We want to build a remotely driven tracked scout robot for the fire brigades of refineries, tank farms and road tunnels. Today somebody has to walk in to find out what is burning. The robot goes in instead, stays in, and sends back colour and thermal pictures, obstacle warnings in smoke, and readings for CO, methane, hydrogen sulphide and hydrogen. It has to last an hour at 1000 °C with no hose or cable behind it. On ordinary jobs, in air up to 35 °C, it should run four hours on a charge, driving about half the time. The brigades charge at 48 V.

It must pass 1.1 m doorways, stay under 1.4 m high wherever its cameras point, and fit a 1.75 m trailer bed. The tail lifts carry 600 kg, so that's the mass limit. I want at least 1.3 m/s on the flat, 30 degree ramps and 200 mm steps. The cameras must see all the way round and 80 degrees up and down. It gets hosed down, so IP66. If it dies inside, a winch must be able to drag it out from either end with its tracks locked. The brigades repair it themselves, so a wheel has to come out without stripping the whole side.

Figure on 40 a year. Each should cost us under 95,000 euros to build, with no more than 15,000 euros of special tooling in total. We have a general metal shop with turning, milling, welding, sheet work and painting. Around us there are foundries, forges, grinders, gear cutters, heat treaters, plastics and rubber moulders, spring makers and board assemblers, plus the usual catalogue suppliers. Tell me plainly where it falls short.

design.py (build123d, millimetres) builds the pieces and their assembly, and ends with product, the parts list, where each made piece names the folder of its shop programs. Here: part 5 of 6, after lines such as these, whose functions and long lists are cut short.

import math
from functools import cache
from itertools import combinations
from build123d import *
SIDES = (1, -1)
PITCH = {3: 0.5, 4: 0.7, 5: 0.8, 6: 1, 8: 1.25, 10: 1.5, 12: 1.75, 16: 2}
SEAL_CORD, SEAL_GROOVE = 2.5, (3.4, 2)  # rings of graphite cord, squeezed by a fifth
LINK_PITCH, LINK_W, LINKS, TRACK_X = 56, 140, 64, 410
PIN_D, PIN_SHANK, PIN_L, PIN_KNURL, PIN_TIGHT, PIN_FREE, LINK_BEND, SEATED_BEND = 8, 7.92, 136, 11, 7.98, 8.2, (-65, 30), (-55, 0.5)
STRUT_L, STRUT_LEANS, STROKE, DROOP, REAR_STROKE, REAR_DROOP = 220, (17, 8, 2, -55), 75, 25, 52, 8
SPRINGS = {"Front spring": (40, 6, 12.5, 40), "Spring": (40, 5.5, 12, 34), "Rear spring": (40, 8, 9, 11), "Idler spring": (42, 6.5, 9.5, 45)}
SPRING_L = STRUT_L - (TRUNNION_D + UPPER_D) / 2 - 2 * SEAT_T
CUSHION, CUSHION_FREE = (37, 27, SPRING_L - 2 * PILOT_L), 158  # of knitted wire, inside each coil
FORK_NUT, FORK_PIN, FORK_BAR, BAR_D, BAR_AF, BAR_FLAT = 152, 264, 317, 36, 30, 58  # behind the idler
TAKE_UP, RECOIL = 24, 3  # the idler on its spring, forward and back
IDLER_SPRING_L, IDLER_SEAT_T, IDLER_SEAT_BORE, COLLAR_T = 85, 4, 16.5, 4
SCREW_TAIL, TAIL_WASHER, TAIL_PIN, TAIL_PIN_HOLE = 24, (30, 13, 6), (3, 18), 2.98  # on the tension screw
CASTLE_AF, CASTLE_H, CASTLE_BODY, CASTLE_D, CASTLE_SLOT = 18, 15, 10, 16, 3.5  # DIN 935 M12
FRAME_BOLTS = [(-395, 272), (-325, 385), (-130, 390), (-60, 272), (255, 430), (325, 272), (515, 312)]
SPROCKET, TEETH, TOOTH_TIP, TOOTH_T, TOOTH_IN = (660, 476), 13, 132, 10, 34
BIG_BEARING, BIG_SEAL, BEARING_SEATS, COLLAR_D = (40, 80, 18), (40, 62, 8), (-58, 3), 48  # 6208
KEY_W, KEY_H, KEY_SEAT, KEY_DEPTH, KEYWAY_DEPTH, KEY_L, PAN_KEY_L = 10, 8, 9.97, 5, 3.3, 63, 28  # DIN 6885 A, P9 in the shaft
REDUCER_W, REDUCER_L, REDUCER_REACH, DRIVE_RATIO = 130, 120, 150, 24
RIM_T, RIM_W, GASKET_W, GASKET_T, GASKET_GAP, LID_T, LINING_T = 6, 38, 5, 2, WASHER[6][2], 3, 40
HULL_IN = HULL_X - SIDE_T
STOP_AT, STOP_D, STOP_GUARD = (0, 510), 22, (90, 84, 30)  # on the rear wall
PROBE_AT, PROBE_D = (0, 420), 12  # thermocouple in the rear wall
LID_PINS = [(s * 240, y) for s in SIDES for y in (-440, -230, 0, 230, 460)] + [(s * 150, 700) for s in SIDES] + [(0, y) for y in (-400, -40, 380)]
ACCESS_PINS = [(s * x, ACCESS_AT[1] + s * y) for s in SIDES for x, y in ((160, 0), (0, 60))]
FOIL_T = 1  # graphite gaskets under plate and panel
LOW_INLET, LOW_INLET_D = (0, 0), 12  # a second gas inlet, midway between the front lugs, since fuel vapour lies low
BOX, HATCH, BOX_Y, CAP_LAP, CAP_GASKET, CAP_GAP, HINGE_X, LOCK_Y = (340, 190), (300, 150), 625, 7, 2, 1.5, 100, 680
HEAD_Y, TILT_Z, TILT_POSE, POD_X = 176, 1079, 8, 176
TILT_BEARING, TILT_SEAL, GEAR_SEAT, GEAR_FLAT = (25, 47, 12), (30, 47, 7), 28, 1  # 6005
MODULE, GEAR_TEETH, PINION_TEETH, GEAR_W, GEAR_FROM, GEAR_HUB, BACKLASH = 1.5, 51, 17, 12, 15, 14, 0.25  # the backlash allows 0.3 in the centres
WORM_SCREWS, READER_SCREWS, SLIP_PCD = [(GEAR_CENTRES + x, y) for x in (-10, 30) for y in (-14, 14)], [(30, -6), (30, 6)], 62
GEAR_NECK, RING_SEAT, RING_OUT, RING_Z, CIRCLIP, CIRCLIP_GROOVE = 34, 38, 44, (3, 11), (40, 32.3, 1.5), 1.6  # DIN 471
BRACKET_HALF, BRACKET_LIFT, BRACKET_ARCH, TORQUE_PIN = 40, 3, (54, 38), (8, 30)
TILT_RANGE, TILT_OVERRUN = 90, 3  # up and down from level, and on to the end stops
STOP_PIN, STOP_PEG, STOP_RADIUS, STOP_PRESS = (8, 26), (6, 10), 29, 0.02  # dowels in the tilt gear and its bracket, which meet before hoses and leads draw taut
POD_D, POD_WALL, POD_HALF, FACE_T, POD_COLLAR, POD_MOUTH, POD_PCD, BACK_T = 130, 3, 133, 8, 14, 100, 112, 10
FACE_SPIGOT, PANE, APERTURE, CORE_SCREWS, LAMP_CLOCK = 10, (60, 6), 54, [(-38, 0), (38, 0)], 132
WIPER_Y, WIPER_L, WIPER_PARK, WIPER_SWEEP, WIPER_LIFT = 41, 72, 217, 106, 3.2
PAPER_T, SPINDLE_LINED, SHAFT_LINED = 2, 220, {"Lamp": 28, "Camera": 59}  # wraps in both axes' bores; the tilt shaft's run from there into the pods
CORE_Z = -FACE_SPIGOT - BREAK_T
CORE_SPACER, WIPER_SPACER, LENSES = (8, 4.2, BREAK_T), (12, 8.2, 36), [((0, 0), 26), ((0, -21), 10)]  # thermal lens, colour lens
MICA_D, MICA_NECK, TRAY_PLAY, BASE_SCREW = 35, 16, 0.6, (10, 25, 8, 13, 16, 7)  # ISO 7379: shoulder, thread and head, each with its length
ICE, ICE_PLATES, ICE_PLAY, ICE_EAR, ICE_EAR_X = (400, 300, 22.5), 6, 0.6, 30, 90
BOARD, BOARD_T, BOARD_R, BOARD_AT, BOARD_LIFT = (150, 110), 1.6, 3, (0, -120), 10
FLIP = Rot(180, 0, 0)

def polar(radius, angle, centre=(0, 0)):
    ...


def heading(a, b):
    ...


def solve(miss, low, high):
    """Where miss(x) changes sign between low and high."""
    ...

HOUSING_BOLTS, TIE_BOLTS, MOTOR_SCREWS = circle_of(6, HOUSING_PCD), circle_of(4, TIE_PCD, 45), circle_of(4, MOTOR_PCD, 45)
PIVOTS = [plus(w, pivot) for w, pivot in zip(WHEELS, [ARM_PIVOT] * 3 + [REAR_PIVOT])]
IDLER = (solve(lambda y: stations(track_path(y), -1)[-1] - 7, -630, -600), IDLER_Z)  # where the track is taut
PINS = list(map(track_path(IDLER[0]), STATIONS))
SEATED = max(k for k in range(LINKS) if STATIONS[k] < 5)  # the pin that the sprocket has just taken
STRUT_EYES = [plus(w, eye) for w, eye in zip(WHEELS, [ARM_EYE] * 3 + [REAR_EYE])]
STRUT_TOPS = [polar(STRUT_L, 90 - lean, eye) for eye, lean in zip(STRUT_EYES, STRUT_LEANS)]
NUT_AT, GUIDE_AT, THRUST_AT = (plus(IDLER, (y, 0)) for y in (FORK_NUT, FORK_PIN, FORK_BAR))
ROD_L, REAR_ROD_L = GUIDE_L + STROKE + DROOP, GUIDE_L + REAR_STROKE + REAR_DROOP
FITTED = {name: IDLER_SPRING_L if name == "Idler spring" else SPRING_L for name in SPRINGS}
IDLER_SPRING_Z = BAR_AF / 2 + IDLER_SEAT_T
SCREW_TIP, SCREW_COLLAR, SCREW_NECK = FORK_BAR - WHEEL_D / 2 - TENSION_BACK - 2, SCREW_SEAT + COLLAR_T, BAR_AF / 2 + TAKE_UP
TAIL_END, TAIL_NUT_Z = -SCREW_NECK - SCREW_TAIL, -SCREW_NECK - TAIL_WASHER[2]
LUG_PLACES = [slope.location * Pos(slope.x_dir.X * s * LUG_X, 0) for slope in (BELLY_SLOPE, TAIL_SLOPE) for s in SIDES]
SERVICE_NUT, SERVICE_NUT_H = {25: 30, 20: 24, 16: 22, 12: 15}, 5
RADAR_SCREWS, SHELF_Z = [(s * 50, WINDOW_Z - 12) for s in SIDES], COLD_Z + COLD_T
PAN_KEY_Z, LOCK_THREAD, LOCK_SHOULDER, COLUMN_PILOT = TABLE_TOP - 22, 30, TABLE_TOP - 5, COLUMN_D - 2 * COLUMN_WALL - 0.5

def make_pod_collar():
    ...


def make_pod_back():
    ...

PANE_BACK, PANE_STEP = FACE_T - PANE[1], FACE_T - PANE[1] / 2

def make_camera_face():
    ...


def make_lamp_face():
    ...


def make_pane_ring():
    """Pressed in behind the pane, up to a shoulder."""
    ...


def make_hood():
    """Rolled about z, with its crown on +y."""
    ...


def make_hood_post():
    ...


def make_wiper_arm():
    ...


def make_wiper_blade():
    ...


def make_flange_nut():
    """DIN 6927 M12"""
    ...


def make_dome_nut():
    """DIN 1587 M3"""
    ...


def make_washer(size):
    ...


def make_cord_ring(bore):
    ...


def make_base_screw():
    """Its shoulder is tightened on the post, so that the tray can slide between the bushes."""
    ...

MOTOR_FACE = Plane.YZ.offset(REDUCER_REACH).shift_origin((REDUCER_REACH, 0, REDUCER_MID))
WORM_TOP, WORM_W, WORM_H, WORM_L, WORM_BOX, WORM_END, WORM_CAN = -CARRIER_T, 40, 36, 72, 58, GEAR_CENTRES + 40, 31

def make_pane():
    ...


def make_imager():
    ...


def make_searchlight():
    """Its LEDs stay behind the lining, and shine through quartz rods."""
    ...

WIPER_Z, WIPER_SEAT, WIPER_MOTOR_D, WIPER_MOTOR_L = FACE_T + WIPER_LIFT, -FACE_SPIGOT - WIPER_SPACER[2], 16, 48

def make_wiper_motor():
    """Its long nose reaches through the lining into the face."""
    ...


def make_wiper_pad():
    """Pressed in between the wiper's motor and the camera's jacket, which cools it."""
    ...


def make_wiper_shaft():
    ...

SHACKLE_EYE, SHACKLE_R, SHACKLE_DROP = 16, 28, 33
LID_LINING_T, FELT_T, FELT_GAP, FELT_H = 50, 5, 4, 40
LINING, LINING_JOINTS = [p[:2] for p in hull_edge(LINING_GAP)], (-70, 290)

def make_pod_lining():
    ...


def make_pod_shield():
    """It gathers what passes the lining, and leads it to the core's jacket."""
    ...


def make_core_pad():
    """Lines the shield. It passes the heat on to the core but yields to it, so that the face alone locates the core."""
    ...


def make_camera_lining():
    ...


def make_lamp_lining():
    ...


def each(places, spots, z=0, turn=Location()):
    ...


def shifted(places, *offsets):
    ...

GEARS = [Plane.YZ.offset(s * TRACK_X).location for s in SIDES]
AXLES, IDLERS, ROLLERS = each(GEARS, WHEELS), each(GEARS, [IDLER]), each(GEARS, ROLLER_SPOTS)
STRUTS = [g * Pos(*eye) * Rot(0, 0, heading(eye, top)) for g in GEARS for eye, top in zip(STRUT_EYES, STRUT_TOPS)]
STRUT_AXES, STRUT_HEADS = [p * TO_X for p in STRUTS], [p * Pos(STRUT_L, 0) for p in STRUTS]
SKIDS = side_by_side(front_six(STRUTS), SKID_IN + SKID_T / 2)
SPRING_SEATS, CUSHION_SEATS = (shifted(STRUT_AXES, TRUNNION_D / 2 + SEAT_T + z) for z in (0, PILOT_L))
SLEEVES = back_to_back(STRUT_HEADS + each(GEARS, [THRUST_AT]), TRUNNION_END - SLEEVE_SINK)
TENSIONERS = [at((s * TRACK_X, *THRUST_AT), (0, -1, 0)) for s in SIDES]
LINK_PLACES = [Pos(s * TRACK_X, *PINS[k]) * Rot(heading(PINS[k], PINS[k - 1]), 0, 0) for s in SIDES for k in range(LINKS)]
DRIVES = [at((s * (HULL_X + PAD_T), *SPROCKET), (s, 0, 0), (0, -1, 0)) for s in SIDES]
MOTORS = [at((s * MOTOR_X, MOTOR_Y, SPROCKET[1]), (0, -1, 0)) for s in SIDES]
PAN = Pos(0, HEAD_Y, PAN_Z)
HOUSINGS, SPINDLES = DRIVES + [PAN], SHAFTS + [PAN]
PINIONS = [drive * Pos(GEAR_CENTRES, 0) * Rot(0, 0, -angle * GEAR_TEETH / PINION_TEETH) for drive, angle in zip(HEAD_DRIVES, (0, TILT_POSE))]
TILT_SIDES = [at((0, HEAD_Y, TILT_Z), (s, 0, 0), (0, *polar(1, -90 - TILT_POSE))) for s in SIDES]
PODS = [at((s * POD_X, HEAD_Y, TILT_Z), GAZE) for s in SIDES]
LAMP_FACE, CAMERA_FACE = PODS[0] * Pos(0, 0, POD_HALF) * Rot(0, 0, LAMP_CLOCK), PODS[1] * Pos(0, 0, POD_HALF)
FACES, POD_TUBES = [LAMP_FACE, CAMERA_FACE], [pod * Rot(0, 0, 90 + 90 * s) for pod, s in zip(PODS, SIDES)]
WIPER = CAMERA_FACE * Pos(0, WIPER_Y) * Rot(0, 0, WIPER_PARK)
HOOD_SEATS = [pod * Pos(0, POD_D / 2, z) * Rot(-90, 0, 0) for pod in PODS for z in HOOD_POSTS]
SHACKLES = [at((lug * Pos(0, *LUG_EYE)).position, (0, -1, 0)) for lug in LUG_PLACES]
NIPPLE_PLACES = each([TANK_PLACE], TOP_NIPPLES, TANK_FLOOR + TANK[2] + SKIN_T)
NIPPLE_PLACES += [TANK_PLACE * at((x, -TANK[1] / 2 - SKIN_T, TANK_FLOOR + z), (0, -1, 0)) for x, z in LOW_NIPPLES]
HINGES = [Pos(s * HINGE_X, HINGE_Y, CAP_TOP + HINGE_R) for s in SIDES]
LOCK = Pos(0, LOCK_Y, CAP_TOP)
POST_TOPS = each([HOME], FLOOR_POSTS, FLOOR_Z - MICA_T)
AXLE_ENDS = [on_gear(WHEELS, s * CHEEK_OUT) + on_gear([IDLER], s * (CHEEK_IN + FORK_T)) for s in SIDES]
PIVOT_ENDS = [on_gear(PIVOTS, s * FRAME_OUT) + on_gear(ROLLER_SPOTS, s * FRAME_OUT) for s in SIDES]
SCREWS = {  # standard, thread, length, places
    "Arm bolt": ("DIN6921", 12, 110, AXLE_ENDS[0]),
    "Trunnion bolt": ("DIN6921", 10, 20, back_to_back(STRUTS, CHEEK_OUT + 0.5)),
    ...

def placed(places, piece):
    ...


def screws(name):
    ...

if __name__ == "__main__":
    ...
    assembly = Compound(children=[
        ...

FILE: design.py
        *placed(POD_TUBES, make_pod_lining()),  # Pod lining
        *placed(POD_TUBES, make_pod_shield()),  # Pod shield
        *placed(POD_TUBES, make_core_pad()),  # Core pad
        *placed(FACES, make_pod_collar()),  # Pod collar
        *placed([pod * FLIP * Pos(0, 0, POD_HALF) for pod in PODS], make_pod_back()),  # Pod back
        LAMP_FACE * make_lamp_face(),  # Lamp face-1
        CAMERA_FACE * make_camera_face(),  # Camera face-1
        *placed(shifted(FACES, -FACE_SPIGOT / 2), make_cord_ring(POD_MOUTH - 4)),  # Face seal
        LAMP_FACE * make_pane(),  # Lamp window-1
        CAMERA_FACE * make_pane(),  # Pod window-1
        *placed(shifted(FACES, PANE_BACK - 0.1), make_pane_ring()),  # Pane ring
        LAMP_FACE * make_lamp_lining(),  # Lamp lining-1
        CAMERA_FACE * make_camera_lining(),  # Camera lining-1
        *placed(each(FACES, CORE_SCREWS, CORE_Z), make_washer(CORE_SPACER)),  # Core spacer
        WIPER * Pos(0, 0, WIPER_SEAT) * make_washer(WIPER_SPACER),  # Wiper spacer-1
        CAMERA_FACE * Pos(0, 0, WIPER_SEAT) * make_wiper_pad(),  # Wiper pad-1
        LAMP_FACE * Pos(0, 0, CORE_Z) * make_searchlight(),  # Searchlight-1
        CAMERA_FACE * Pos(0, 0, CORE_Z) * make_imager(),  # Long-wave imager-1
        WIPER * make_wiper_motor(),  # Wiper motor-1
        WIPER * make_wiper_shaft(),  # Wiper shaft-1
        WIPER * Pos(0, 0, WIPER_Z) * make_wiper_arm(),  # Wiper arm-1
        WIPER * Pos(0, 0, WIPER_Z) * make_wiper_blade(),  # Wiper blade-1
        WIPER * Pos(0, 0, WIPER_Z + 2) * make_dome_nut(),  # Wiper nut-1
        *placed(PODS, make_hood()),  # Hood
        *placed(HOOD_SEATS, make_hood_post()),  # Hood post
        *screws("Arm bolt"),  # Arm bolt
        *screws("Trunnion bolt"),  # Trunnion bolt
        *screws("Pivot bolt"),  # Pivot bolt
        *placed([place * FLIP for place in AXLE_ENDS[1] + PIVOT_ENDS[1]], make_flange_nut()),  # Axle nut
        *screws("Sleeve bolt"),  # Sleeve bolt
        *screws("Frame bolt"),  # Frame bolt
        *screws("Guard screw"),  # Guard screw
        *screws("Lip screw"),  # Lip screw
        *screws("Housing bolt"),  # Housing bolt
        *screws("Reducer screw"),  # Reducer screw
        *screws("Motor screw"),  # Motor screw
        *screws("Shaft bolt"),  # Shaft bolt
        *screws("Plate screw"),  # Plate screw
        *screws("Bezel screw"),  # Bezel screw
        *screws("Slot screw"),  # Slot screw
        *screws("Port screw"),  # Port screw
        *screws("Radar screw"),  # Radar screw
        *screws("Shelf screw"),  # Shelf screw
        *screws("Lug bolt"),  # Lug bolt
        *screws("Lid screw"),  # Lid screw
        *screws("Access screw"),  # Access screw
        *screws("Skirt screw"),  # Skirt screw
        *screws("Deck screw"),  # Deck screw
        *screws("Bonnet screw"),  # Bonnet screw
        *screws("Turret screw"),  # Turret screw
        *screws("Sniffer screw"),  # Sniffer screw
        *screws("Hinge screw"),  # Hinge screw
        *screws("Cam screw"),  # Cam screw
        *screws("Carrier screw"),  # Carrier screw
        *screws("Slip ring screw"),  # Slip ring screw
        *screws("Worm motor screw"),  # Worm motor screw
        *screws("Reader screw"),  # Reader screw
        *screws("Gear screw"),  # Gear screw
        *screws("Pinion screw"),  # Pinion screw
        *screws("Hub screw"),  # Hub screw
        *screws("Foot screw"),  # Foot screw
        *screws("Cap screw"),  # Cap screw
        *screws("Neck screw"),  # Neck screw
        *screws("Face screw"),  # Face screw
        *screws("Core screw"),  # Core screw
        *screws("Hood screw"),  # Hood screw
        *placed(POST_TOPS, make_base_screw()),  # Base screw
        *screws("Battery screw"),  # Battery screw
        *screws("Tank screw"),  # Tank screw
        *screws("Pump screw"),  # Pump screw
        *screws("Post foot screw"),  # Post foot screw
        *screws("Post screw"),  # Post screw
        *screws("Unit screw"),  # Unit screw
        *screws("Board screw"),  # Board screw
    ])

    # ------------------------------------------------------------ the product
    def every(name, count, first=1):
        return [f"{name}-{k}" for k in range(first, first + count)]

    def nth(name, k, per=1):
        """The copies that belong to the k-th of several like assemblies."""
        return every(name, per, k * per + 1)

    def one(name, k=0):
        return f"{name}-{k + 1}"

    def all_screws(name):
        return every(name, len(SCREWS[name][3]))

    def way(place, sign=1):
        return [round(sign * v, 6) for v in Plane(place).z_dir]

    def point(place, x=0, y=0, z=0):
        return [round(v, 3) for v in (place * Pos(x, y, z)).position]

    def thread(male, d, start, end, spot=(0, 0), pitch=None):
        return {"male": male, "d": d, "pitch": pitch or PITCH.get(d, 1.5), "from": [*spot, start], "to": [*spot, end]}

    def bought(name, finish, grams=None, material="stainless steel 304", threads=()):
        return {"bought": name, "finish": finish, "material": material, **({"grams": grams} if grams else {}), **({"threads": list(threads)} if threads else {})}

    SS, S355, C45, BRONZE, ALU = "stainless steel 304", "structural steel S355", "steel C45", "phosphor bronze", "aluminium 6061-T6"
    RED, BLACK, GREY, DARK, BARE = "#b3151c paint", "#1c1d1f paint", "#55585c paint", "#34363a paint", "stainless steel"
    GRAPHITE, FIBRE = "#2b2c2e plastic", "#d9d4c5 plastic"
    MADE = {
        (SS, BLACK): ["Hull side", "Hull nose", "Hull floor", "Hull rim", "Lid", "Drive pad", "Housing pad", "Frame boss", "Floor post", "Skirt bracket", "Deck bracket", "Box wall", "Rib", "Access cover",
                      "Front plate", "Sensor panel", "Bezel", "Stop guard", "Cover handle", "Lamp barrel", "Eye barrel", "Lug base", "Tow lug", "Hood"],
        (SS, RED): ["Deck", "Brow", "Left chin", "Right chin", "Left flank", "Right flank", "Bonnet", "Bonnet post", "Left turret", "Right turret", "Service cap"],
        (SS, DARK): ["Left guard", "Right guard", "Slot frame", "Skid roller"],
        (SS, GREY): ["Turntable", "Column", "Column band", "Column foot", "Column cap", "Tilt boss", "Pod neck", "Pod tube", "Pod collar", "Pod back", "Lamp face", "Camera face", "Hood post"],
        (SS, BARE): ["Tank floor", "Tank", "Nipple", "Bearing housing", "Drive shaft", "Pan spindle", "Pan carrier", "Carrier post", "Dowel sleeve", "Tilt bracket", "Tilt hub", "Tilt shaft", "Wiper arm", "Pane ring"],
        (S355, BLACK): ["Frame plate", "Arm cheek", "Rear cheek", "Fork cheek", "Guard stay"],
        (S355, "blackened steel"): ["Frame spacer", "Guard post", "Stay spacer", "Roller spacer", "End washer"],
        (C45, "blackened steel"): ["Wheel", "Return roller", "Lower trunnion", "Upper trunnion", "Spring post", "Rear post",
                                   "Trunnion sleeve", "Fork nut", "Fork pin", "Thrust bar", "Tension screw", "Idler seat", "Head pinion"],
        ("stainless steel 420", BARE): ["Axle", "Roller axle", "Pivot shaft"],
        ("cast steel", "#b9bec0 paint"): ["Track link"],
        ("alloy steel 42CrMo4", "blackened steel"): ["Track pin"],
        ("aluminium 5052-H32", "aluminium"): ["Liner", "Radar shelf"],
        ("cast steel", BLACK): ["Sprocket"],
        ("ductile iron", "blackened steel"): ["Spring guide"],
        (BRONZE, "bronze"): ["Head gear", "Tilt gear"],
        (ALU, "aluminium"): ["Base plate", "Plate post", "Cold plate", "Tilt cold plate", "Pod shield"],
        ("copper", "copper"): ["Cooling tube", "Tilt cooling tube"],
        ("brass C260", "brass"): ["Rating plate"],
        ("silicone", "black rubber"): ["Wiper blade"],
        ("acrylic", "#f2c21a plastic"): ["Reflector"],
        ("FR4", "green"): ["Control board"],
    }
    REDUCER = "right-angle planetary reducer 24:1, 400 N m, 130 frame with four dowel counterbores, 35 keyed hollow output"
    SERVO = "water-jacketed servomotor 48 V 3.1 kW 3000 rpm 10 N m, 130 flange, with 24 V 25 N m spring brake and encoder"
    WORM = "self-locking worm gear motor 24 V 25 W, 15 rpm, 6 N m, with 8 N m slip clutch and Hall encoder"
    WIPER_UNIT, SLIP = "gear motor 24 V 1 W, 16 mm, 30 rpm, 0.4 N m, with sealed shaft and position sensor", "slip ring, 18 ways 2 A with Ethernet, on a two-way rotary union DN 4, 10 bar"
    MICROPOROUS, HINGE_UNIT, LOCK_UNIT = "microporous insulation board 1000 C, cut to size: ", "stainless offset hinge 40 x 51", "quarter-turn cam lock 22 with wing knob"
    pieces = {name: {"folder": name.lower().replace(" ", "_"), "material": material, "finish": finish} for (material, finish), names in MADE.items() for name in names}
    pieces |= {name: {"bought": f"{standard} M{d}x{length}", "finish": BARE} for name, (standard, d, length, _) in SCREWS.items()}
    pieces |= {name: bought(f"hexagon flange bolt DIN 6921 M{d}x{length} 10.9", "blackened steel", grams, C45, [thread(True, d, threaded - length, -length)])
               for name, threaded, grams in (("Arm bolt", 30, 120), ("Pivot bolt", 36, 138), ("Trunnion bolt", 20, 27), ("Sleeve bolt", 25, 30)) for _, d, length, _ in [SCREWS[name]]}
    # Loads as it stands: front 440 N, middle 280, rear 470, idler 760. The wire then works at 410 MPa at most, and on the stops at 810.
    for name, (bore, wire, turns, preload) in SPRINGS.items():
        rate, grams = 82500 * wire**4 / (8 * (bore + wire) ** 3 * turns), 0.0202 * wire**2 * (bore + wire) * (turns + 1.5)
        pieces[name] = bought(f"Nimonic 90 compression spring, wire {wire}, outside {bore + 2 * wire:g}, free length {FITTED[name] + preload:g}, {turns} active coils, {rate:.1f} N/mm, ends ground",
                              "steel", round(grams), "nickel alloy Nimonic 90")
    pieces |= {name: bought(MICROPOROUS + name.lower(), "#e8e4d8 plastic", grams, "ceramic") for name, grams in (
        ("Front side lining", 2750), ("Middle side lining", 2050), ("Rear side lining", 2300), ("Front lining", 3500), ("Rear lining", 3200), ("Floor lining", 6300), ("Lid lining", 7800),
        ("Access lining", 1050), ("Column lining", 450), ("Cap lining", 150), ("Table lining", 65), ("Pod lining", 650), ("Lamp lining", 30))}
    pieces |= {name: bought(f"{kind}: {name.lower()}", finish, grams, material) for kind, material, finish, sizes in (
        (f"flat braided graphite rope {GASKET_W} x {GASKET_T}, wire-reinforced, cut to length", "graphite rope", GRAPHITE, (("Lid gasket", 45), ("Access gasket", 16))),
        (f"braided graphite cord {SEAL_CORD}, cut to length", "graphite cord", GRAPHITE, (("Cap seal", 3), ("Face seal", 2), ("Pad seal", 3), ("Foot seal", 3))),
        (f"graphite foil {FOIL_T} on a stainless insert, cut to size", "graphite", GRAPHITE, (("Plate gasket", 60), ("Panel gasket", 42))),
        (f"intumescent ceramic fibre felt {FELT_T} x {FELT_H}, cut to length", "ceramic fibre felt", FIBRE, (("Lid felt", 400), ("Access felt", 140))),
        (f"ceramic fibre felt {CAP_GASKET}, cut to size", "ceramic fibre felt", FIBRE, (("Cap gasket", 4),)),
        (f"ceramic aerogel paper {PAPER_T}, 1100 C, cut to size", "ceramic fibre felt", FIBRE, (("Spindle lining", 6), ("Lamp shaft lining", 3), ("Camera shaft lining", 2))),
        ("ceramic fibre tape 28 x 3, cut to length", "ceramic fibre felt", FIBRE, (("Waist packing", 60),)),
        ("phlogopite mica laminate 800 C, cut to size", "mica", "#9a9486 plastic", (("Thermal ring", 190), ("Mica bush", 13)))) for name, grams in sizes}
    pieces |= {name: bought(f"wedge-locking washer pair DIN 25201 M{d}", BARE, grams) for name, d, grams in (
        ("Frame washer", 16, 7), ("Shaft washer", 12, 3), ("Reducer washer", 10, 2), ("Carrier washer", 10, 2))}
    pieces |= {name: bought(f"stainless lock nut M{d} x 1.5", BARE, grams, threads=[thread(False, d, 0, SERVICE_NUT_H, pitch=1.5)]) for name, d, grams in (
        ("Switch nut", 25, 11), ("Coupling nut", 20, 7), ("Antenna nut", 16, 6), ("Gland nut", 12, 3), ("Probe nut", PROBE_D, 3), ("Inlet nut", LOW_INLET_D, 3))}
    pieces |= {
        "Battery": bought("LiFePO4 battery 48 V 100 Ah with protection circuit, thermistors, CAN port and 30 A charge fuse, in a flameproof box", "#3d5a80 paint", 55000),
        "Pump": bought("magnetic-drive coolant gear pump 24 V 20 W, 2 L/min at 2 bar, with 2.5 bar relief valve", "black plastic", 650, "PPS-GF40"),
        "Ice plate": bought("eutectic plate 0 C, {} x {} x {}, 750 kJ, 2.25 kg of water in a sealed stainless shell".format(*ICE), BARE, 3100),
        "Flow sensor": bought("coolant flow sensor 0.5 to 10 L/min with Pt1000 thermometer, 5 V 0.1 W", "black plastic", 90, "PPS-GF40"),
        "Fire probe": bought("sheathed type K thermocouple 1100 C, M12 x 1.5 bulkhead mount", BARE, 45, threads=[thread(True, PROBE_D, 0, -10, pitch=1.5)]),
        "Sensor module": bought("CAN input module 12 V 1 W for a thermocouple, a Pt1000 and a flow pulse, with 5 V sensor supply and a second CAN port", "aluminium", 90, ALU),
        "Base screw": bought("stainless shoulder screw ISO 7379 10 x 25 M8", BARE, 30, threads=[thread(True, BASE_SCREW[2], 0, -BASE_SCREW[3])]),
        "Base washer": bought("stainless thick washer DIN 7349 M10", BARE, 13),
        "Servo driver": bought("servo driver 48 V 75 A, 150 A peak, CAN, with precharge and safe torque off", "black paint", 1100, ALU),
        "Converter": bought("fused DC-DC converter 48 V to 24 V 10 A and 12 V 6 A", "aluminium", 600, ALU),
        "Computer": bought("fanless computer 12 V 20 W with Ethernet switch, CAN, video encoder and a fuse on each 12 V port", "dark grey paint", 700, ALU),
        "Radio": bought("video and control radio 12 V 10 W, two antenna ports", "aluminium", 300, ALU),
        "Gas module": bought("four-gas detector CO, CH4, H2S, H2 with infrared fuel vapour sensor, each with its own inlet, pump and sealed flow cell, and temperature sensor, 12 V 4 W", "#d8d8d0 plastic", 550, "PC-ABS V0"),
        "Contactor": bought("DC contactor 250 A, coil 24 V 4 W", "black plastic", 430, "PBT-GF30 V0"),
        "Fuse": bought("fuse block 80 V with a 200 A and a 20 A fuse", "black plastic", 180, "PBT-GF30 V0"),
        "Board spacer": bought("hexagon spacer M3 x 10, male-female", "brass", 2, "brass C360", [thread(True, 3, 0, -6), thread(False, 3, BOARD_LIFT, BOARD_LIFT - 7)]),
        "Radome": bought("fused silica ceramic radome 186 x 111", "#d6d2bc plastic", 400, "ceramic"),
        "Radar": bought("77 GHz obstacle radar 12 V 4 W", "black plastic", 420, "PBT-GF30", [thread(False, 4, 0, 10, p) for p in RADAR_SCREWS]),
        "Quartz disc": bought("quartz glass disc 26 x 4", "clear", 5, "glass"),
        "Spot lamp": bought("LED spot lamp 24 V 5 W, in a water jacket, with ceramic light tube and flange", "black paint", 330, ALU),
        "Colour camera": bought("colour camera 1280 x 960, 12 V 3 W, in a water jacket, with ceramic lens tube and flange", "black paint", 340, ALU),
        "Short-wave imager": bought("short-wave thermal imager 640 x 480, 12 V 4 W, in a water jacket, with ceramic lens tube and flange", "black paint", 360, ALU),
        "Marker lamp": bought("LED marker strip 24 V 1 W under smoked quartz glass, in a sealed stainless case with a graphite-faced flange", "black paint", 80),
        "Shackle": bought("bow shackle 10 mm, 1 t, with 12 mm screw pin", BARE, 130, threads=[
            {"male": False, "d": 12, "pitch": PITCH[12], "from": [SHACKLE_EYE - 5, 0, 0], "to": [SHACKLE_EYE + 6, 0, 0]}]),
        "Shackle pin": bought("bow shackle 10 mm, 1 t, with 12 mm screw pin", BARE, 55, threads=[thread(True, 12, 8 - SHACKLE_EYE, -SHACKLE_EYE - 7)]),
        "Stop button": bought("all-metal emergency stop button M22 x 1.5, with a 60 mm plunger to two NC contacts 24 V 6 A", "red paint", 220, threads=[thread(True, STOP_D, 0, -10)]),
        "Main switch": bought("rotary main switch M25 x 1.5, 60 V 20 A", "black plastic", 140, threads=[thread(True, 25, 0, -10)]),

        "Charge socket": bought("capped charging socket M25 x 1.5, 60 V 30 A", BARE, 130, threads=[thread(True, 25, 0, -10)]),
        "Coolant coupling": bought("self-sealing coolant coupling DN 8, M20 x 1.5", BARE, 120, threads=[thread(True, 20, 0, -10)]),
        "Breather": bought("one-way breather valve 0.2 bar, M20 x 1.5, with hose tail", BARE, 90, threads=[thread(True, 20, 0, -10)]),
        "Antenna": bought("ceramic-sheathed antenna on a spring foot, M16 x 1.5 bulkhead mount", "black paint", 400, threads=[thread(True, 16, 0, -10, pitch=1.5)]),
        "Hull vent": bought("two-way pressure vent with sintered flame arrester, IP66, 20 L/min at 10 mbar, M20 x 1.5", BARE, 110, threads=[thread(True, 20, 0, -10)]),
        **{name: bought("sintered flame arrester M12 x 1.5, with tube tail", BARE, 50, threads=[thread(True, 12, 0, -10, pitch=1.5)]) for name in ("Gas outlet", "Low gas inlet")},
        "Lining pin": bought("insulation hanger pin 3 x 56 with weld foot", BARE, 4), "Lining clip": bought("self-locking washer 38 for a 3 mm insulation pin", BARE, 4),
        "Camera lining": bought(MICROPOROUS + "camera lining, faced black", "black paint", 30, "ceramic"),
        "Radar lining": bought("microporous silica board 1000 C without opacifier, cut to size: radar lining", "#e8e4d8 plastic", 300, "ceramic"),
        "Core spacer": bought("steatite spacer 8 x 4.2 x 12", "#e8e4d8 plastic", 1, "ceramic"), "Wiper spacer": bought("steatite spacer 12 x 8.2 x 36", "#e8e4d8 plastic", 6, "ceramic"),
        "Slip ring sleeve": bought("heat-conducting silicone tube 1.5 W/m K, 20 x 16.6, 40 long", "black rubber", 9, "silicone"),
        "Plate nut": bought("weld nut DIN 929 M8", BARE, 6, threads=[thread(False, 8, 0, 6.5)]), "Lug nut": bought("weld nut DIN 929 M10", BARE, 10, threads=[thread(False, 10, 0, 8)]),
        "Guard nut": bought("steel weld nut DIN 929 M8", "steel", 6, "mild steel S235", [thread(False, 8, 0, 6.5)]),
        "Gasket stop": {"bought": "ISO7089 M6", "finish": BARE},
        **{name: {"bought": "ISO2338 {}x{}".format(*size), "finish": BARE} for name, size in (("Torque pin", TORQUE_PIN), ("Stop pin", STOP_PIN), ("Stop peg", STOP_PEG))},
        "Circlip": bought(f"circlip DIN 471 {GEAR_NECK} x {CIRCLIP[2]}", "blackened steel", 4, "spring steel") | {"flexible": True},
        "Core pad": bought("putty-soft thermal gap pad 3 W/m K on a slippery glass-cloth face, cut to size", "#8fa3b8 plastic", 80, "silicone"),
        "Wiper pad": bought("putty-soft thermal gap pad 3 W/m K, cut to size", "#8fa3b8 plastic", 8, "silicone"),
        "Grommet": bought("steatite cable grommet 17 / 15", "#e8e4d8 plastic", 1, "ceramic"),
        **{name: {"bought": f"CLINCH M{d}", "finish": BARE, "material": "precipitation-hardened stainless steel A286"}  # the kind that is made for stainless sheet
           for name, d in (("Clinch nut", 4), ("Deck nut", 5), ("Access nut", 6))},
        "Lid gland": bought("gland M12 x 1.5 for cable or tube of 3 to 6 mm", BARE, 25, threads=[thread(True, 12, 0, -8, pitch=1.5)]),
        "Gas inlet": bought("sintered flame arrester with flange and push-on socket for 6 mm tube", BARE, 40),
        "Fixed leaf": bought(HINGE_UNIT, BARE, 20), "Moving leaf": bought(HINGE_UNIT, BARE, 16),
        "Lock housing": bought(LOCK_UNIT, BARE, 55, threads=[thread(True, 22, 0, -14)]), "Lock barrel": bought(LOCK_UNIT, BARE, 25, threads=[thread(False, 5, -18.8, -9)]),
        "Lock cam": bought("cranked cam with ramped nose for a quarter-turn lock, 8 square", BARE, 20),
        "Lock nut": bought("lock nut M22 x 1.5", BARE, 8, threads=[thread(False, 22, 0, 4)]),
        **{name: bought(f"shoulder screw ISO 7379 12 x {length} M10", "blackened steel", grams, C45, [thread(True, 10, 0, -16)]) for name, length, grams in (
            ("Strut rod", ROD_L, 150), ("Rear rod", REAR_ROD_L, 115))},
        **{name: bought(f"dry flanged bush {size} of sintered nickel with graphite, 750 C", "blackened steel", grams, "sintered nickel") for name, size, grams in (
            ("Wheel bush", "25 x 32 x 27", 65), ("Arm bush", "20 x 25 x 12", 25))},
        # With the coils the cushions take 1.1 kJ, a drop of 150; a kerb under one middle pair uses 35 of the 75 stroke.
        "Wire cushion": bought(f"all-metal cushion spring of knitted Inconel wire {CUSHION[0]} x {CUSHION[1]}, free length {CUSHION_FREE}, 5 kN at half its length", "steel", 160, "nickel alloy Inconel 600"),
        "Axle nut": bought("all-metal locking flange nut DIN 6927 M12", "blackened steel", 20, C45, [thread(False, 12, 0, 12)]),
        "Tension washer": bought("thick washer DIN 7349 M12", "zinc steel", 26, C45), "Wiper nut": {"bought": "DIN1587 M3"},
        "Tension nut": bought("castle nut DIN 935 M12", "blackened steel", 17, C45, [thread(False, 12, 0, CASTLE_H)]), "Tension pin": {"bought": "ISO2338 {}x{}".format(*TAIL_PIN)},
        **{f"{name} bearing {ring}": bought(f"high-temperature ball bearing {size}, full complement, of cobalt alloy, dry, 1000 C", "steel", grams, "cobalt alloy") for name, size, masses in (
            ("Main", "6208, 40 x 80 x 18", (240, 130)), ("Tilt", "6005, 25 x 47 x 12", (50, 30))) for ring, grams in zip(("outer", "inner"), masses)},
        **{name: bought("sprung carbon ring shaft seal {} x {} x {} in a stainless case, 600 C".format(*size), GRAPHITE, grams, "graphite") for name, size, grams in (
            ("Main seal", BIG_SEAL, 50), ("Tilt seal", TILT_SEAL, 26))},
        "Drive key": bought(f"parallel key DIN 6885 A 10 x 8 x {KEY_L}", "steel", 38, C45),
        "Pan key": bought(f"parallel key DIN 6885 A 10 x 8 x {PAN_KEY_L}", "steel", 16, C45),
        "Reducer case": bought(REDUCER, "#8c9196 paint", 10500, "cast iron", [
            {"male": False, "d": 8, "pitch": 1.25, "from": point(MOTOR_FACE.location, *p), "to": point(MOTOR_FACE.location, *p, -16)} for p in MOTOR_SCREWS]),
        "Reducer output": bought(REDUCER, "steel", 1300, C45), "Reducer input": bought(REDUCER, "steel", 900, C45),
        "Motor stator": bought(SERVO, "black paint", 10500, ALU), "Motor rotor": bought(SERVO, "steel", 2500, C45),
        "Spindle nut": bought("self-locking shaft nut KMK 6, M30 x 1.5", "steel", 50, C45, [thread(False, LOCK_THREAD, 0, 9)]),
        "Slip ring stator": bought(SLIP, "aluminium", 230, ALU), "Slip ring rotor": bought(SLIP, BARE, 90),
        "Worm motor": bought(WORM, "zinc steel", 360, "zinc", [thread(False, 4, WORM_TOP, WORM_TOP - 10, p) for p in WORM_SCREWS]), "Worm output": bought(WORM, "steel", 25, C45),
        **{name: bought(f"magnetic ring for an absolute encoder, {bore} bore, sintered ferrite, 250 C", "blackened steel", grams) for name, bore, grams in (("Encoder ring", GEAR_SEAT, 50), ("Tilt encoder ring", RING_SEAT, 22))},
        "Encoder reader": bought("absolute encoder read head 5 V 0.5 W, in a metal case, 150 C", "black paint", 10, ALU),
        "Pod window": bought("stepped clear zinc sulphide window 60 x 6", "clear", 63, "glass"), "Lamp window": bought("stepped quartz glass window 60 x 6", "clear", 34, "glass"),
        "Searchlight": bought("LED lamp module 24 V 21 W, in a water jacket, with seven quartz light rods", "#f0efe6 plastic", 430, ALU),
        "Long-wave imager": bought("bi-spectrum camera: long-wave thermal imager 640 x 480 with a colour camera, 12 V 5 W, in a water jacket", "black paint", 520, ALU),
        "Wiper motor": bought(WIPER_UNIT, "zinc steel", 45, threads=[thread(True, 8, -FACE_SPIGOT, 8 - FACE_SPIGOT)]),
        "Wiper shaft": bought(WIPER_UNIT, BARE, 5, threads=[thread(True, 3, WIPER_Z + 2, WIPER_Z + 5.5)]),
    }
    pieces["Tension screw"]["threads"] = [thread(True, 16, SCREW_COLLAR, SCREW_TIP), thread(True, 12, -SCREW_NECK, TAIL_END)]
    pieces["Fork nut"]["threads"] = [{"male": False, "d": 16, "pitch": PITCH[16], "from": [-BAR_D / 2, 0, 0], "to": [BAR_D / 2, 0, 0]}]

    X, Y, Z = [1, 0, 0], [0, 1, 0], [0, 0, 1]
    back = lambda v: [-c for c in v]
    put = lambda copies, source, travel: {"put": [copies] if isinstance(copies, str) else copies, "from": source, "travel": travel}
    start = lambda *copies: {"put": list(copies)}
    wound = lambda copy: {"put": [copy], "in_place": "wound"}
    group = lambda name, *steps: {"group": name, "steps": list(steps)}
    hinge = lambda name, on, place, axis=X, **more: {"name": name, "type": "hinge", "on": on, "moves": name, "at": point(place), "axis": axis, **more}
    joined = lambda kind, copies, *others: [[a, b, kind] for a in ([copies] if isinstance(copies, str) else copies) for b in others]

    def fitted(name, numbers=None, travel=None):
        """Steps that drive these screws, one for each direction."""
        ways = {}
        for k in range(len(SCREWS[name][3])) if numbers is None else numbers:
            ways.setdefault(tuple(way(SCREWS[name][3][k])), []).append(one(name, k))
        return [put(copies, list(source), travel or SCREWS[name][2] + 2) for source, copies in ways.items()]

    def span(k, per):
        return range(k * per, (k + 1) * per)

    bodies, joints, joins, stops, loops, couples, followers, springs, drives, gear_steps = {"hull": []}, [], [], [], [], [], [], [], [], []
    NAMES, STRUT_TRAVELS = ("left", "right"), [[-STROKE, DROOP]] * 3 + [[-REAR_STROKE, REAR_DROOP]]

    def wheel(name, copy, k, on, place, axle):
        """A wheel with its two pressed bushes, on its axle."""
        bushes = nth("Wheel bush", k, 2)
        bodies[name] = [copy, *bushes]
        joints.append(hinge(name, on, place))
        joins.extend(joined("press", bushes, copy))
        return group(name, start(copy), put(bushes[0], X, 25), put(bushes[1], back(X), 25), put(axle, X, 100))

    def bolted(name, k, out):
        """A through bolt from outside, and its nut."""
        return [*fitted(name, [k]), put(one("Axle nut", k + len(AXLE_ENDS[0]) * (name == "Pivot bolt")), back(out), 22)]

    def sleeved(k):
        """The two sleeves that carry a trunnion or thrust bar."""
        return [*[put(one("Trunnion sleeve", m), way(SLEEVES[m]), 12) for m in span(k, 2)], *fitted("Sleeve bolt", span(k, 2))]

    def bump(j):
        """The angle at which an arm has pressed its strut onto the stop."""
        lever, ahead = math.dist(PIVOTS[j], STRUT_EYES[j]), heading(PIVOTS[j], STRUT_EYES[j])
        return round(solve(lambda a: math.dist(polar(lever, ahead + a, PIVOTS[j]), STRUT_TOPS[j]) - STRUT_L - STRUT_TRAVELS[j][0], 0, 40), 2)

    def strut_swing(j):
        """How far a strut turns on its arm on the way to the stop."""
        eye = polar(math.dist(PIVOTS[j], STRUT_EYES[j]), heading(PIVOTS[j], STRUT_EYES[j]) + bump(j), PIVOTS[j])
        return round(heading(eye, STRUT_TOPS[j]) - heading(STRUT_EYES[j], STRUT_TOPS[j]) - bump(j), 2)

    def link_name(side, k):
        return f"{side} link {k % LINKS + 1}"

    def bends(pins):
        """How far each link, from the seated one on, is turned against the tooth gap or link that it hangs on."""
        ways = [heading(SPROCKET, pins[SEATED]), *[heading(pins[k % LINKS], pins[(k - 1) % LINKS]) for k in range(SEATED, SEATED + LINKS)]]
        return [(b - a + 180) % 360 - 180 for a, b in zip(ways, ways[1:])]

    def track_steps(links, pins, places, out):
        """The links are laid on one by one; the last is swung into the gap on the front slope, and the pins are pressed in."""
        last = min(range(LINKS), key=lambda k: math.dist(PINS[k], (-605, 185)))
        move = lambda place, y, z: [round(v, 3) for v in (place * Pos(0, y, z)).position - place.position]
        lay = lambda k: {"put": [links[k]], "path": [move(places[k], 0, -62 if math.dist(PINS[k], SPROCKET) < 180 else -26), [160 * v for v in out]]}
        swing = {"put": [links[last]], "turn": {"at": point(places[last]), "axis": X, "angle": 25},
                 "path": [move(places[last] * Rot(25, 0, 0), 22, 0), move(places[last], 0, 16), [160 * v for v in out]]}
        return [*[lay((last - k) % LINKS) for k in range(1, LINKS)], swing, put(pins, out, LINK_W)]

    for i, (side, s) in enumerate(zip(NAMES, SIDES)):
        out, plates, arms, hung = [s, 0, 0], nth("Frame plate", i, 2), [], []
        halves = [f"@{side} outer plate" if k == i else plate for k, plate in enumerate(plates)]
        for j in range(4):
            k, rear = 4 * i + j, j == 3
            n = i if rear else 3 * i + j
            arm, strut, guide, road = (f"{side} {part} {j + 1}" for part in ("arm", "strut", "guide", "wheel"))
            cheeks, bushes = nth("Rear cheek" if rear else "Arm cheek", n, 2), nth("Arm bush", k, 2)
            seat, rod = one("Rear post" if rear else "Spring post", n), one("Rear rod" if rear else "Strut rod", n)
            coil = one("Spring", 2 * i + j - 1) if j in (1, 2) else one("Rear spring" if rear else "Front spring", i)
            skids, cushion = [] if rear else nth("Skid roller", n, 2), one("Wire cushion", k)
            lower, upper, sleeve, up = one("Lower trunnion", k), one("Upper trunnion", k), one("Spring guide", k), way(STRUT_AXES[k])
            bodies[arm] = [*cheeks, *bushes, one("Axle", k), one("Arm bolt", k), one("Axle nut", k)]
            bodies[strut] = [lower, seat, rod, cushion, *nth("Trunnion bolt", k, 2)]
            bodies[guide] = [upper, sleeve, coil, *nth("Trunnion sleeve", k, 2), *nth("Sleeve bolt", k, 2)]
            # Off the ground an arm also drops until its rod's head stops it; its range starts at the floor
            joints += [hinge(arm, "hull", GEARS[i] * Pos(*PIVOTS[j]), range=[0, bump(j)], holds_by="load"), hinge(strut, arm, STRUTS[k], range=[strut_swing(j), 0]),
                       {"name": guide, "type": "slide", "on": strut, "moves": guide, "at": point(STRUT_HEADS[k]), "axis": up, "range": STRUT_TRAVELS[j]}]
            for m, skid in enumerate(skids):
                bodies[f"{side} skid {2 * j + m + 1}"] = [skid]
                joints.append(hinge(f"{side} skid {2 * j + m + 1}", strut, SKIDS[2 * n + m]))
            loops.append({"between": [guide, "hull"], "at": point(STRUT_HEADS[k]), "axis": X})
            stops.append({"joint": arm, "at": bump(j), "between": [seat, sleeve]})
            springs += [{"copy": copy, "from": [strut, point(place)], "to": [guide, point(place, z=length)]}
                        for copy, place, length in ((coil, SPRING_SEATS[k], SPRING_L), (cushion, CUSHION_SEATS[k], CUSHION[2]))]
            joins += [[seat, lower, "press"], [sleeve, upper, "press"], *[[b, c, "press"] for b, c in zip(bushes, cheeks)]]
            arms += [wheel(road, one("Wheel", k), k, arm, AXLES[k], one("Axle", k)),
                     group(guide, start(upper), put(sleeve, back(up), 45)),
                     group(strut, start(lower), put(seat, up, 35), put(cushion, up, 150), put(coil, up, 180), put("@" + guide, up, 85), put(rod, up, 200),
                           *[put(skid, [v, 0, 0], 25) for skid, v in zip(skids, SIDES)]),
                     group(arm + " cheek", start(cheeks[0]), put(bushes[0], X, 15)),
                     group(arm, start(cheeks[1]), put(bushes[1], back(X), 15), put("@" + strut, X, 15), put("@" + arm + " cheek", X, 15), *fitted("Trunnion bolt", span(k, 2)), put(one("Pivot shaft", k), X, 110))]
            # Each arm goes into the closed frame from below, and each wheel into its arm; they come out the same way.
            hung += [put("@" + arm, back(up), 260), *bolted("Pivot bolt", k, out), *sleeved(k), put("@" + road, back(Z), 130), *bolted("Arm bolt", k, out)]
        fork, screw, idler = (f"{side} {part}" for part in ("fork", "tension screw", "idler"))
        cheeks, guides, nut, bar, spindle = nth("Fork cheek", i, 2), nth("Fork pin", i, 2), one("Fork nut", i), one("Thrust bar", i), one("Tension screw", i)
        coil, seats, washer = one("Idler spring", i), nth("Idler seat", i, 2), one("Tension washer", i)
        bodies[fork] = [*cheeks, *guides, nut, *[one(name, 8 + i) for name in ("Axle", "Arm bolt", "Axle nut")]]
        bodies[screw] = [spindle, seats[1], coil, washer, one("Tension nut", i), one("Tension pin", i)]
        # The spring keeps 440 N in the track, and takes up 43 of slack, of which the arms free 35 on their stops. The screw sets the gap at the rear stop, and the spring's load holds it.
        # The screw's range is what it does with the idler held still; as the idler follows, it goes TENSION_AHEAD forward and TENSION_BACK back.
        joints += [{"name": fork, "type": "slide", "on": "hull", "moves": fork, "at": point(GEARS[i], *NUT_AT), "axis": Y, "range": [-TAKE_UP, RECOIL]},
                   hinge(screw, fork, TENSIONERS[i], back(Y), type="screw", pitch=PITCH[16], range=[0, 360 * (TAKE_UP - 1) / PITCH[16]], holds_by=[spindle, nut])]
        stops += [{"joint": fork, "at": RECOIL, "between": seats[::-1]}, {"joint": fork, "at": -TAKE_UP, "between": [washer, bar]}]
        springs.append({"copy": coil, "from": ["hull", point(TENSIONERS[i], z=IDLER_SPRING_Z)], "to": [screw, point(TENSIONERS[i], z=IDLER_SPRING_Z + IDLER_SPRING_L)]})
        joins += [*joined("press", cheeks, nut), [one("Tension pin", i), spindle, "press"], *[[pin, cheek, "press"] for pin, cheek in zip(guides, cheeks)], *joined("weld", nth("Guard nut", i, 5), plates[i])]
        rollers = [wheel(f"{side} roller {k % 2 + 1}", one("Return roller", k), 10 + k, "hull", ROLLERS[k], one("Roller axle", k)) for k in span(i, 2)]
        for k, roller in zip(span(i, 2), rollers):
            roller["steps"] += [put(spacer, [v, 0, 0], 15) for spacer, v in zip(nth("Roller spacer", k, 2), SIDES)]
            hung += [put("@" + roller["group"], Z, 100), *bolted("Pivot bolt", 8 + k, out)]
        gear_steps += [*arms, *rollers, wheel(idler, one("Wheel", 8 + i), 8 + i, fork, IDLERS[i], one("Axle", 8 + i)),
                       group(screw, start(spindle), put(seats[1], Y, 175), put(coil, Y, 170), put(seats[0], Y, 125), put(bar, Y, 85), put(washer, Y, 25), put(one("Tension nut", i), Y, 25),
                             put(one("Tension pin", i), X, 20), put(nut, back(Y), 55)),
                       group(fork, start(cheeks[1]), put(guides[1], back(X), 12), put("@" + screw, X, 25), put(cheeks[0], X, 25), put(guides[0], X, 12)),
                       group(side + " outer plate", start(plates[i]), put(nth("Guard nut", i, 5), back(out), 10)),
                       group(side + " frame", start(halves[1]), put("@" + fork, X, 12), put(nth("Frame spacer", i, len(FRAME_BOLTS)), X, 10), put(halves[0], X, 12), *sleeved(8 + i),
                             *hung, put("@" + idler, back(Y), 130), *bolted("Arm bolt", 8 + i, out)),
                       put(f"@{side} frame", out, 50), put(nth("Frame washer", i, len(FRAME_BOLTS)), out, 10), *fitted("Frame bolt", span(i, len(FRAME_BOLTS)))]
        drive, rotor = side + " drive", side + " rotor"
        keys, inners = nth("Drive key", i, 2), nth("Main bearing inner", i, 2)
        bodies[drive] = [one("Drive shaft", i), one("Sprocket", i), one("End washer", i), one("Shaft washer", i), one("Shaft bolt", i), one("Reducer output", i), *keys, *inners]
        bodies[rotor] = [one("Motor rotor", i), one("Reducer input", i)]
        joints += [hinge(drive, "hull", DRIVES[i]), hinge(rotor, "hull", MOTORS[i], Y)]
        joins += [*joined("press", inners, one("Drive shaft", i)), *joined("press", keys, one("Drive shaft", i))]
        couples.append({"follows": rotor, "drive": drive, "ratio": s * DRIVE_RATIO, "between": [one("Reducer input", i), one("Reducer output", i)], "unit": True})
        drives.append({"joint": drive, "by": [one("Motor stator", i), one("Motor rotor", i)], "rated": 225, "peak": 400, "speed": 750, "brake": True})
        links, pins = nth("Track link", i, LINKS), nth("Track pin", i, LINKS)
        joins += [[pin, link, "press"] for pin, link in zip(pins, links)]
        followers.append({"joint": fork, "between": [one("Wheel", 8 + i), *[link for link, pin in zip(links, PINS) if math.dist(pin, IDLER) < 5 * LINK_PITCH]], "toward": -1})
        for k, bend in enumerate(bends(PINS), SEATED):
            name, first = link_name(side, k), k == SEATED
            bodies[name] = [links[k % LINKS], pins[k % LINKS]]
            joints.append(hinge(name, drive if first else link_name(side, k - 1), LINK_PLACES[i * LINKS + (k if first else k - 1) % LINKS], limp=True,
                                range=list(SEATED_BEND) if first else [round(limit - bend, 1) for limit in LINK_BEND]))
        loops.append({"between": [link_name(side, SEATED - 1), link_name(side, SEATED)], "at": point(LINK_PLACES[i * LINKS + SEATED - 1]), "axis": X})
        gear_steps += [put(one("Sprocket", i), out, 140), put(one("End washer", i), out, 10), put(one("Shaft washer", i), out, 10), *fitted("Shaft bolt", [i]),
                       *track_steps(links, pins, LINK_PLACES[i * LINKS:], out),
                       put([one("Guard stay", i), *nth("Guard post", i, 3)], out, 25), put(nth("Stay spacer", i, 2), out, 10), put(f"{side.title()} guard-1", out, 30), *fitted("Guard screw", span(i, 5)), *fitted("Lip screw", span(i, 2))]

    def cartridge(k, shaft, keys):
        """A shaft with its bearings and seal in the bearing housing."""
        out, rings = way(HOUSINGS[k]), [[one("Main bearing " + ring, 2 * k + m) for ring in ("outer", "inner")] for m in (0, 1)]
        joins.append([one("Main seal", k), one("Bearing housing", k), "press"])
        return [group(f"shaft {k + 1}", start(shaft), put(rings[0], back(out), 120), put(rings[1], out, 160)),
                group(f"cartridge {k + 1}", start(one("Bearing housing", k)), put(f"@shaft {k + 1}", back(out), 230), put(one("Main seal", k), out, 140),
                      wound(one("Waist packing", k)), put(one("Thermal ring", k), back(out), 100), put(keys, [round(v, 6) for v in Plane(SPINDLES[k]).x_dir], 10))]

    tilt_up, gaze = back(X), way(PODS[0])
    crown, tilt_rings = way(HOOD_SEATS[0]), [[one("Tilt bearing " + ring, i) for ring in ("outer", "inner")] for i in (0, 1)]
    bodies["pan"] = ["Pan spindle-1", "Pan key-1", "Turntable-1", "Spindle nut-1", "Slip ring rotor-1", "Slip ring sleeve-1", "Head gear-1", "Gear screw-1", "Encoder ring-1", *nth("Main bearing inner", 2, 2),
                     "Tilt bracket-1", "Tilt hub-1", *every("Torque pin", 2), *every("Stop peg", 2), "Worm motor-2", "Encoder reader-2", "Column-1", "Column band-1", "Column foot-1", "Column cap-1", "Cap seal-1", "Foot seal-1",
                     "Column lining-1", "Cap lining-1", "Table lining-1", "Spindle lining-1", "Tilt cold plate-1", "Tilt cooling tube-1", *every("Tilt boss", 2), *every("Tilt bearing outer", 2),
                     *every("Tilt seal", 2), *nth("Worm motor screw", 1, 4), *nth("Reader screw", 1, 2), *all_screws("Hub screw"), *all_screws("Foot screw"), *all_screws("Cap screw")]
    bodies["tilt"] = ["Tilt shaft-1", "Grommet-1", "Tilt gear-1", "Stop pin-1", "Circlip-1", "Gear screw-2", "Tilt encoder ring-1", "Lamp face-1", "Camera face-1", "Searchlight-1", "Long-wave imager-1", "Wiper motor-1", *every("Hood post", 4),
                      "Lamp window-1", "Pod window-1", "Lamp lining-1", "Camera lining-1", "Lamp shaft lining-1", "Camera shaft lining-1", "Wiper spacer-1", "Wiper pad-1", *every("Core spacer", 4),
                      *[c for name in ("Tilt bearing inner", "Pod neck", "Pod tube", "Pod collar", "Pod back", "Face seal", "Pane ring", "Pod lining", "Pod shield", "Core pad", "Hood") for c in every(name, 2)],
                      *[c for name in ("Neck screw", "Face screw", "Core screw", "Hood screw") for c in all_screws(name)]]
    bodies["wiper"] = ["Wiper shaft-1", "Wiper arm-1", "Wiper blade-1", "Wiper nut-1"]
    bodies["service cap"] = ["Service cap-1", "Cap gasket-1", "Lock housing-1", "Lock nut-1", *every("Moving leaf", 2), *every("Hinge screw", 4), *every("Clinch nut", 4)]
    bodies["lock"] = ["Lock barrel-1", "Lock cam-1", "Cam screw-1"]
    for i, side in enumerate([*NAMES, *[name + " rear" for name in NAMES]]):
        bodies[side + " shackle"] = [one("Shackle", i), one("Shackle pin", i)]
        joints.append(hinge(side + " shackle", "hull", SHACKLES[i], slack=True))
    joints += [hinge("pan", "hull", PAN, Z), hinge("tilt", "pan", TILT_SIDES[0], tilt_up, range=[-TILT_RANGE - TILT_POSE, TILT_RANGE - TILT_POSE]), hinge("wiper", "tilt", WIPER, gaze, range=[0, WIPER_SWEEP]),
               hinge("service cap", "hull", HINGES[0], range=[0, 150], after={"lock": 90}), hinge("lock", "service cap", LOCK, Z, range=[0, 90])]
    stops += [{"joint": "tilt", "at": s * (TILT_RANGE + TILT_OVERRUN) - TILT_POSE, "between": ["Stop pin-1", one("Stop peg", i)]} for i, s in enumerate(SIDES)]
    for k, (axis, on, gear) in enumerate((("pan", "hull", "Head gear-1"), ("tilt", "pan", "Tilt gear-1"))):
        bodies[axis + " pinion"] = [one(name, k) for name in ("Head pinion", "Worm output", "Pinion screw")]
        joints.append(hinge(axis + " pinion", on, PINIONS[k], way(PINIONS[k])))
        couples.append({"follows": axis + " pinion", "drive": axis, "ratio": -GEAR_TEETH / PINION_TEETH, "between": [one("Head pinion", k), gear]})
        drives.append({"joint": axis, "by": [one("Worm motor", k), one("Worm output", k)], "rated": 15, "peak": 21, "speed": 30 - 10 * k})
    drives.append({"joint": "wiper", "by": ["Wiper motor-1", "Wiper shaft-1"], "rated": 0.4, "peak": 0.6, "speed": 180})

    # Screws that pass into the hull or head, and the turntable's keyway, are set in graphite jointing paste; it is not drawn
    lid_nut_copies = [*every("Switch nut", 2), *every("Coupling nut", 4), *every("Antenna nut", 2), *every("Gland nut", 2)]
    (lid_pins, cover_pins), (lid_clips, cover_clips) = ((every(name, len(LID_PINS)), every(name, len(ACCESS_PINS), len(LID_PINS) + 1)) for name in ("Lining pin", "Lining clip"))

    joins += [
        *joined("weld", ["Hull nose-1", "Hull floor-1", "Hull rim-1"], *every("Hull side", 2)), ["Hull nose-1", "Hull floor-1", "weld"],  # TIG, sealed all round
        *joined("weld", ["Hull nose-1", "Hull floor-1"], "Hull rim-1"),
        *[j for i in (0, 1) for j in joined("weld", [one("Drive pad", i), *nth("Frame boss", i, len(FRAME_BOLTS)), *nth("Skirt bracket", i, 2), *nth("Rib", i, 4)], one("Hull side", i))],
        *[[boss, one("Rib", 4 * i + k // 2), "weld"] for i in (0, 1) for k, boss in enumerate(nth("Frame boss", i, len(FRAME_BOLTS)))],
        *[[one("Drive pad", i), one("Rib", 4 * i + 3), "weld"] for i in (0, 1)],
        *joined("weld", [*every("Floor post", 6), "Stop guard-1"], "Hull floor-1"), *joined("weld", "Hull floor-1", *every("Lug nut", 8, 9)),
        *joined("weld", [*every("Eye barrel", 2), *every("Plate nut", 6), *every("Lug nut", 8), "Inlet nut-1"], "Hull nose-1"),
        *joined("weld", ["Housing pad-1", *every("Deck bracket", 2), *every("Box wall", 2), *every("Rib", 2, 9)], "Lid-1"), *joined("weld", "Lid-1", *lid_nut_copies, *lid_pins),
        *joined("weld", [*every("Cover handle", 2), *cover_pins], "Access cover-1"), *[[one("Tow lug", k), one("Lug base", k), "weld"] for k in range(4)],
        *joined("weld", ["Brow-1", "Left flank-1", "Right flank-1", *every("Bonnet post", 4)], "Deck-1"), *joined("weld", ["Left chin-1", "Right chin-1", "Left flank-1", "Right flank-1"], "Brow-1"),
        ["Left chin-1", "Left flank-1", "weld"], ["Right chin-1", "Right flank-1", "weld"],
        *joined("weld", every("Lamp barrel", 2), "Sensor panel-1"),
        *joined("weld", ["Tank floor-1", *every("Nipple", 5)], "Tank-1"), *joined("weld", ["Column foot-1", "Column band-1", *every("Tilt boss", 2)], "Column-1"),
        *[j for i in (0, 1) for j in (  # linings and panes are set in refractory cement
            [one("Pod lining", i), one("Pod tube", i), "glue"], [one("Pod shield", i), one("Pod lining", i), "glue"], [one("Core pad", i), one("Pod shield", i), "glue"],
            [one("Pane ring", i), ("Lamp face-1", "Camera face-1")[i], "press"],
            *joined("weld", [one("Pod neck", i), one("Pod collar", i), one("Pod back", i), *nth("Hood post", i, 2)], one("Pod tube", i)),
            *joined("glue", [one(name + " side lining", i) for name in ("Front", "Middle", "Rear")], one("Hull side", i)),
            [one("Quartz disc", i), one("Lamp barrel", i), "glue"], [one("Quartz disc", 2 + i), one("Eye barrel", i), "glue"],
            [("Lamp window-1", "Pod window-1")[i], ("Lamp face-1", "Camera face-1")[i], "glue"], [one("Reflector", i), ("Left chin-1", "Right chin-1")[i], "glue"],
            [one("Tilt seal", i), one("Tilt boss", i), "press"], [("Encoder ring-1", "Tilt encoder ring-1")[i], ("Pan spindle-1", "Tilt gear-1")[i], "glue"])],
        *joined("glue", "Front lining-1", *every("Front side lining", 2)), *joined("glue", "Rear lining-1", *every("Rear side lining", 2)),
        *joined("glue", "Floor lining-1", "Hull floor-1", "Front lining-1", "Rear lining-1"), ["Lid felt-1", "Lid lining-1", "glue"], ["Access felt-1", "Access lining-1", "glue"],
        ["Radar lining-1", "Front lining-1", "glue"], ["Column lining-1", "Column-1", "glue"], ["Spindle lining-1", "Pan spindle-1", "glue"],
        *joined("glue", ["Lamp shaft lining-1", "Camera shaft lining-1", "Grommet-1"], "Tilt shaft-1"),  # in refractory cement
        *joined("glue", ["Radome-1", "Rating plate-1"], "Sensor panel-1"), ["Lid gasket-1", "Hull rim-1", "glue"], ["Access gasket-1", "Lid-1", "glue"], ["Cap gasket-1", "Service cap-1", "glue"],  # in refractory cement
        *joined("press", every("Torque pin", 2), "Turntable-1"), *joined("press", every("Stop peg", 2), "Tilt bracket-1"), ["Stop pin-1", "Tilt gear-1", "press"],
        ["Cooling tube-1", "Cold plate-1", "glue"], ["Tilt cooling tube-1", "Tilt cold plate-1", "glue"],  # in heat-conducting epoxy
        ["Wiper blade-1", "Wiper arm-1", "glue"], ["Wiper pad-1", "Wiper motor-1", "glue"],  # in silicone
        *joined("press", every("Clinch nut", 4), "Service cap-1"), *joined("press", [*every("Deck nut", 10), *every("Clinch nut", 4, 5)], "Deck-1"), *joined("press", every("Clinch nut", 3, 9), "Bonnet-1"),
        *joined("press", every("Access nut", 12), "Lid-1"), *[[clip, pin, "press"] for clip, pin in zip(lid_clips + cover_clips, lid_pins + cover_pins)],
        *joined("press", [*nth("Main bearing inner", 2, 2), "Pan key-1"], "Pan spindle-1"), ["Slip ring sleeve-1", "Slip ring rotor-1", "press"], ["Slip ring sleeve-1", "Pan spindle-1", "glue"],  # in silicone
    ]

    slope, front = way(LUG_PLACES[0]), back(Y)
    sideways = lambda name, per, travel: [put(nth(name, i, per), [s, 0, 0], travel) for i, s in enumerate(SIDES)]
    lowered = lambda copies, *moves: {"put": copies, "path": [*moves, [0, 0, 520]]}
    order = [
        start("Hull floor-1"), put(every("Floor post", 6), Z, 10), put(every("Lug nut", 8, 9), way(LUG_PLACES[2], -1), 10), put("Stop guard-1", Y, 10), put("Hull nose-1", front, 30), put(every("Eye barrel", 2), Y, 15),
        put(every("Plate nut", 6), Y, 10), put([*every("Lug nut", 8), "Inlet nut-1"], back(slope), 10), *sideways("Hull side", 1, 20),
        *sideways("Drive pad", 1, 20), *sideways("Rib", 4, 15), *sideways("Frame boss", len(FRAME_BOLTS), 35), *sideways("Skirt bracket", 2, 10), put("Hull rim-1", Z, 10),
        *[lowered([one(name + " side lining", i)], *shift, [0, 0, 30], [-s * 38, 0, 0]) | {"turn": {"at": [s * (HULL_IN - LINING_T), 0, LINING[3][1]], "axis": Y, "angle": -s * 5}}
          for i, s in enumerate(SIDES) for name, shift in (("Front", [[0, 140, 0]]), ("Rear", [[0, -40, 0]]), ("Middle", []))],
        lowered(every("Quartz disc", 2, 3), [0, 180, 0]), put("Stop button-1", Y, 70), lowered(["Lock nut-2"], [0, -80, 0]), put("Fire probe-1", Y, 70), lowered(["Probe nut-1"], [0, -80, 0]),
        lowered(["Front lining-1"], [0, 70, 0], [0, 0, 36], [0, 70, 0]), lowered(["Rear lining-1"], [0, -64, 0]), put("Floor lining-1", Z, 520),
        put("Low gas inlet-1", slope, 95), put("Radar lining-1", front, 60), put("Plate gasket-1", front, 10), put("Front plate-1", front, 10), *fitted("Plate screw"), put("Panel gasket-1", front, 10),
        group("sensor panel", start("Sensor panel-1"), put(every("Lamp barrel", 2), Y, 40), put(every("Quartz disc", 2), Y, 55), put("Radome-1", Y, 10), put("Rating plate-1", front, 5)),
        put("@sensor panel", front, 30), put("Bezel-1", front, 40), *fitted("Bezel screw"), put(every("Marker lamp", 2), front, 10), put(every("Slot frame", 2), front, 10), *fitted("Slot screw"),
        lowered(["Colour camera-1", "Short-wave imager-1"], [0, 140, 0]), lowered(every("Spot lamp", 2), [0, 175, 0]), *fitted("Port screw", travel=160),
        group("base", start("Base plate-1"), put(every("Plate post", 4), Z, 10), *fitted("Post foot screw")), put(every("Mica bush", 6), Z, 480), put("Liner-1", Z, 480), put("@base", Z, 480),
        put(every("Mica bush", 6, 7), Z, 480), put(every("Base washer", 6), Z, 480), put(every("Base screw", 6), Z, 45),
        group("tank", start("Tank-1"), *[put(one("Nipple", k), way(place), 10) for k, place in enumerate(NIPPLE_PLACES)],
              *[put(plate, back(Z), 160) for plate in every("Ice plate", ICE_PLATES)[::-1]], put("Tank floor-1", back(Z), 10)),
        put("@tank", Z, 480), put(["Pump-1", "Flow sensor-1"], Z, 480), *fitted("Tank screw"), *fitted("Pump screw"),
        *[step for i, s in enumerate(SIDES) for step in (
            *cartridge(i, one("Drive shaft", i), nth("Drive key", i, 2)), put(one("Pad seal", i), [s, 0, 0], 10), put(f"@cartridge {i + 1}", [s, 0, 0], 170), *fitted("Housing bolt", span(i, 6)),
            put(nth("Dowel sleeve", i, 4), [-s, 0, 0], 20),
            group(f"geared motor {i + 1}", start(*[one("Reducer " + part, i) for part in ("case", "output", "input")]), put([one("Motor stator", i), one("Motor rotor", i)], front, 60), *fitted("Motor screw", span(i, 4))),
            lowered([f"@geared motor {i + 1}"], [-s * 85, 0, 0]), put(nth("Reducer washer", i, 4), [-s, 0, 0], 10), *fitted("Reducer screw", span(i, 4)))],
        put("Battery-1", Z, 480), *fitted("Battery screw"),
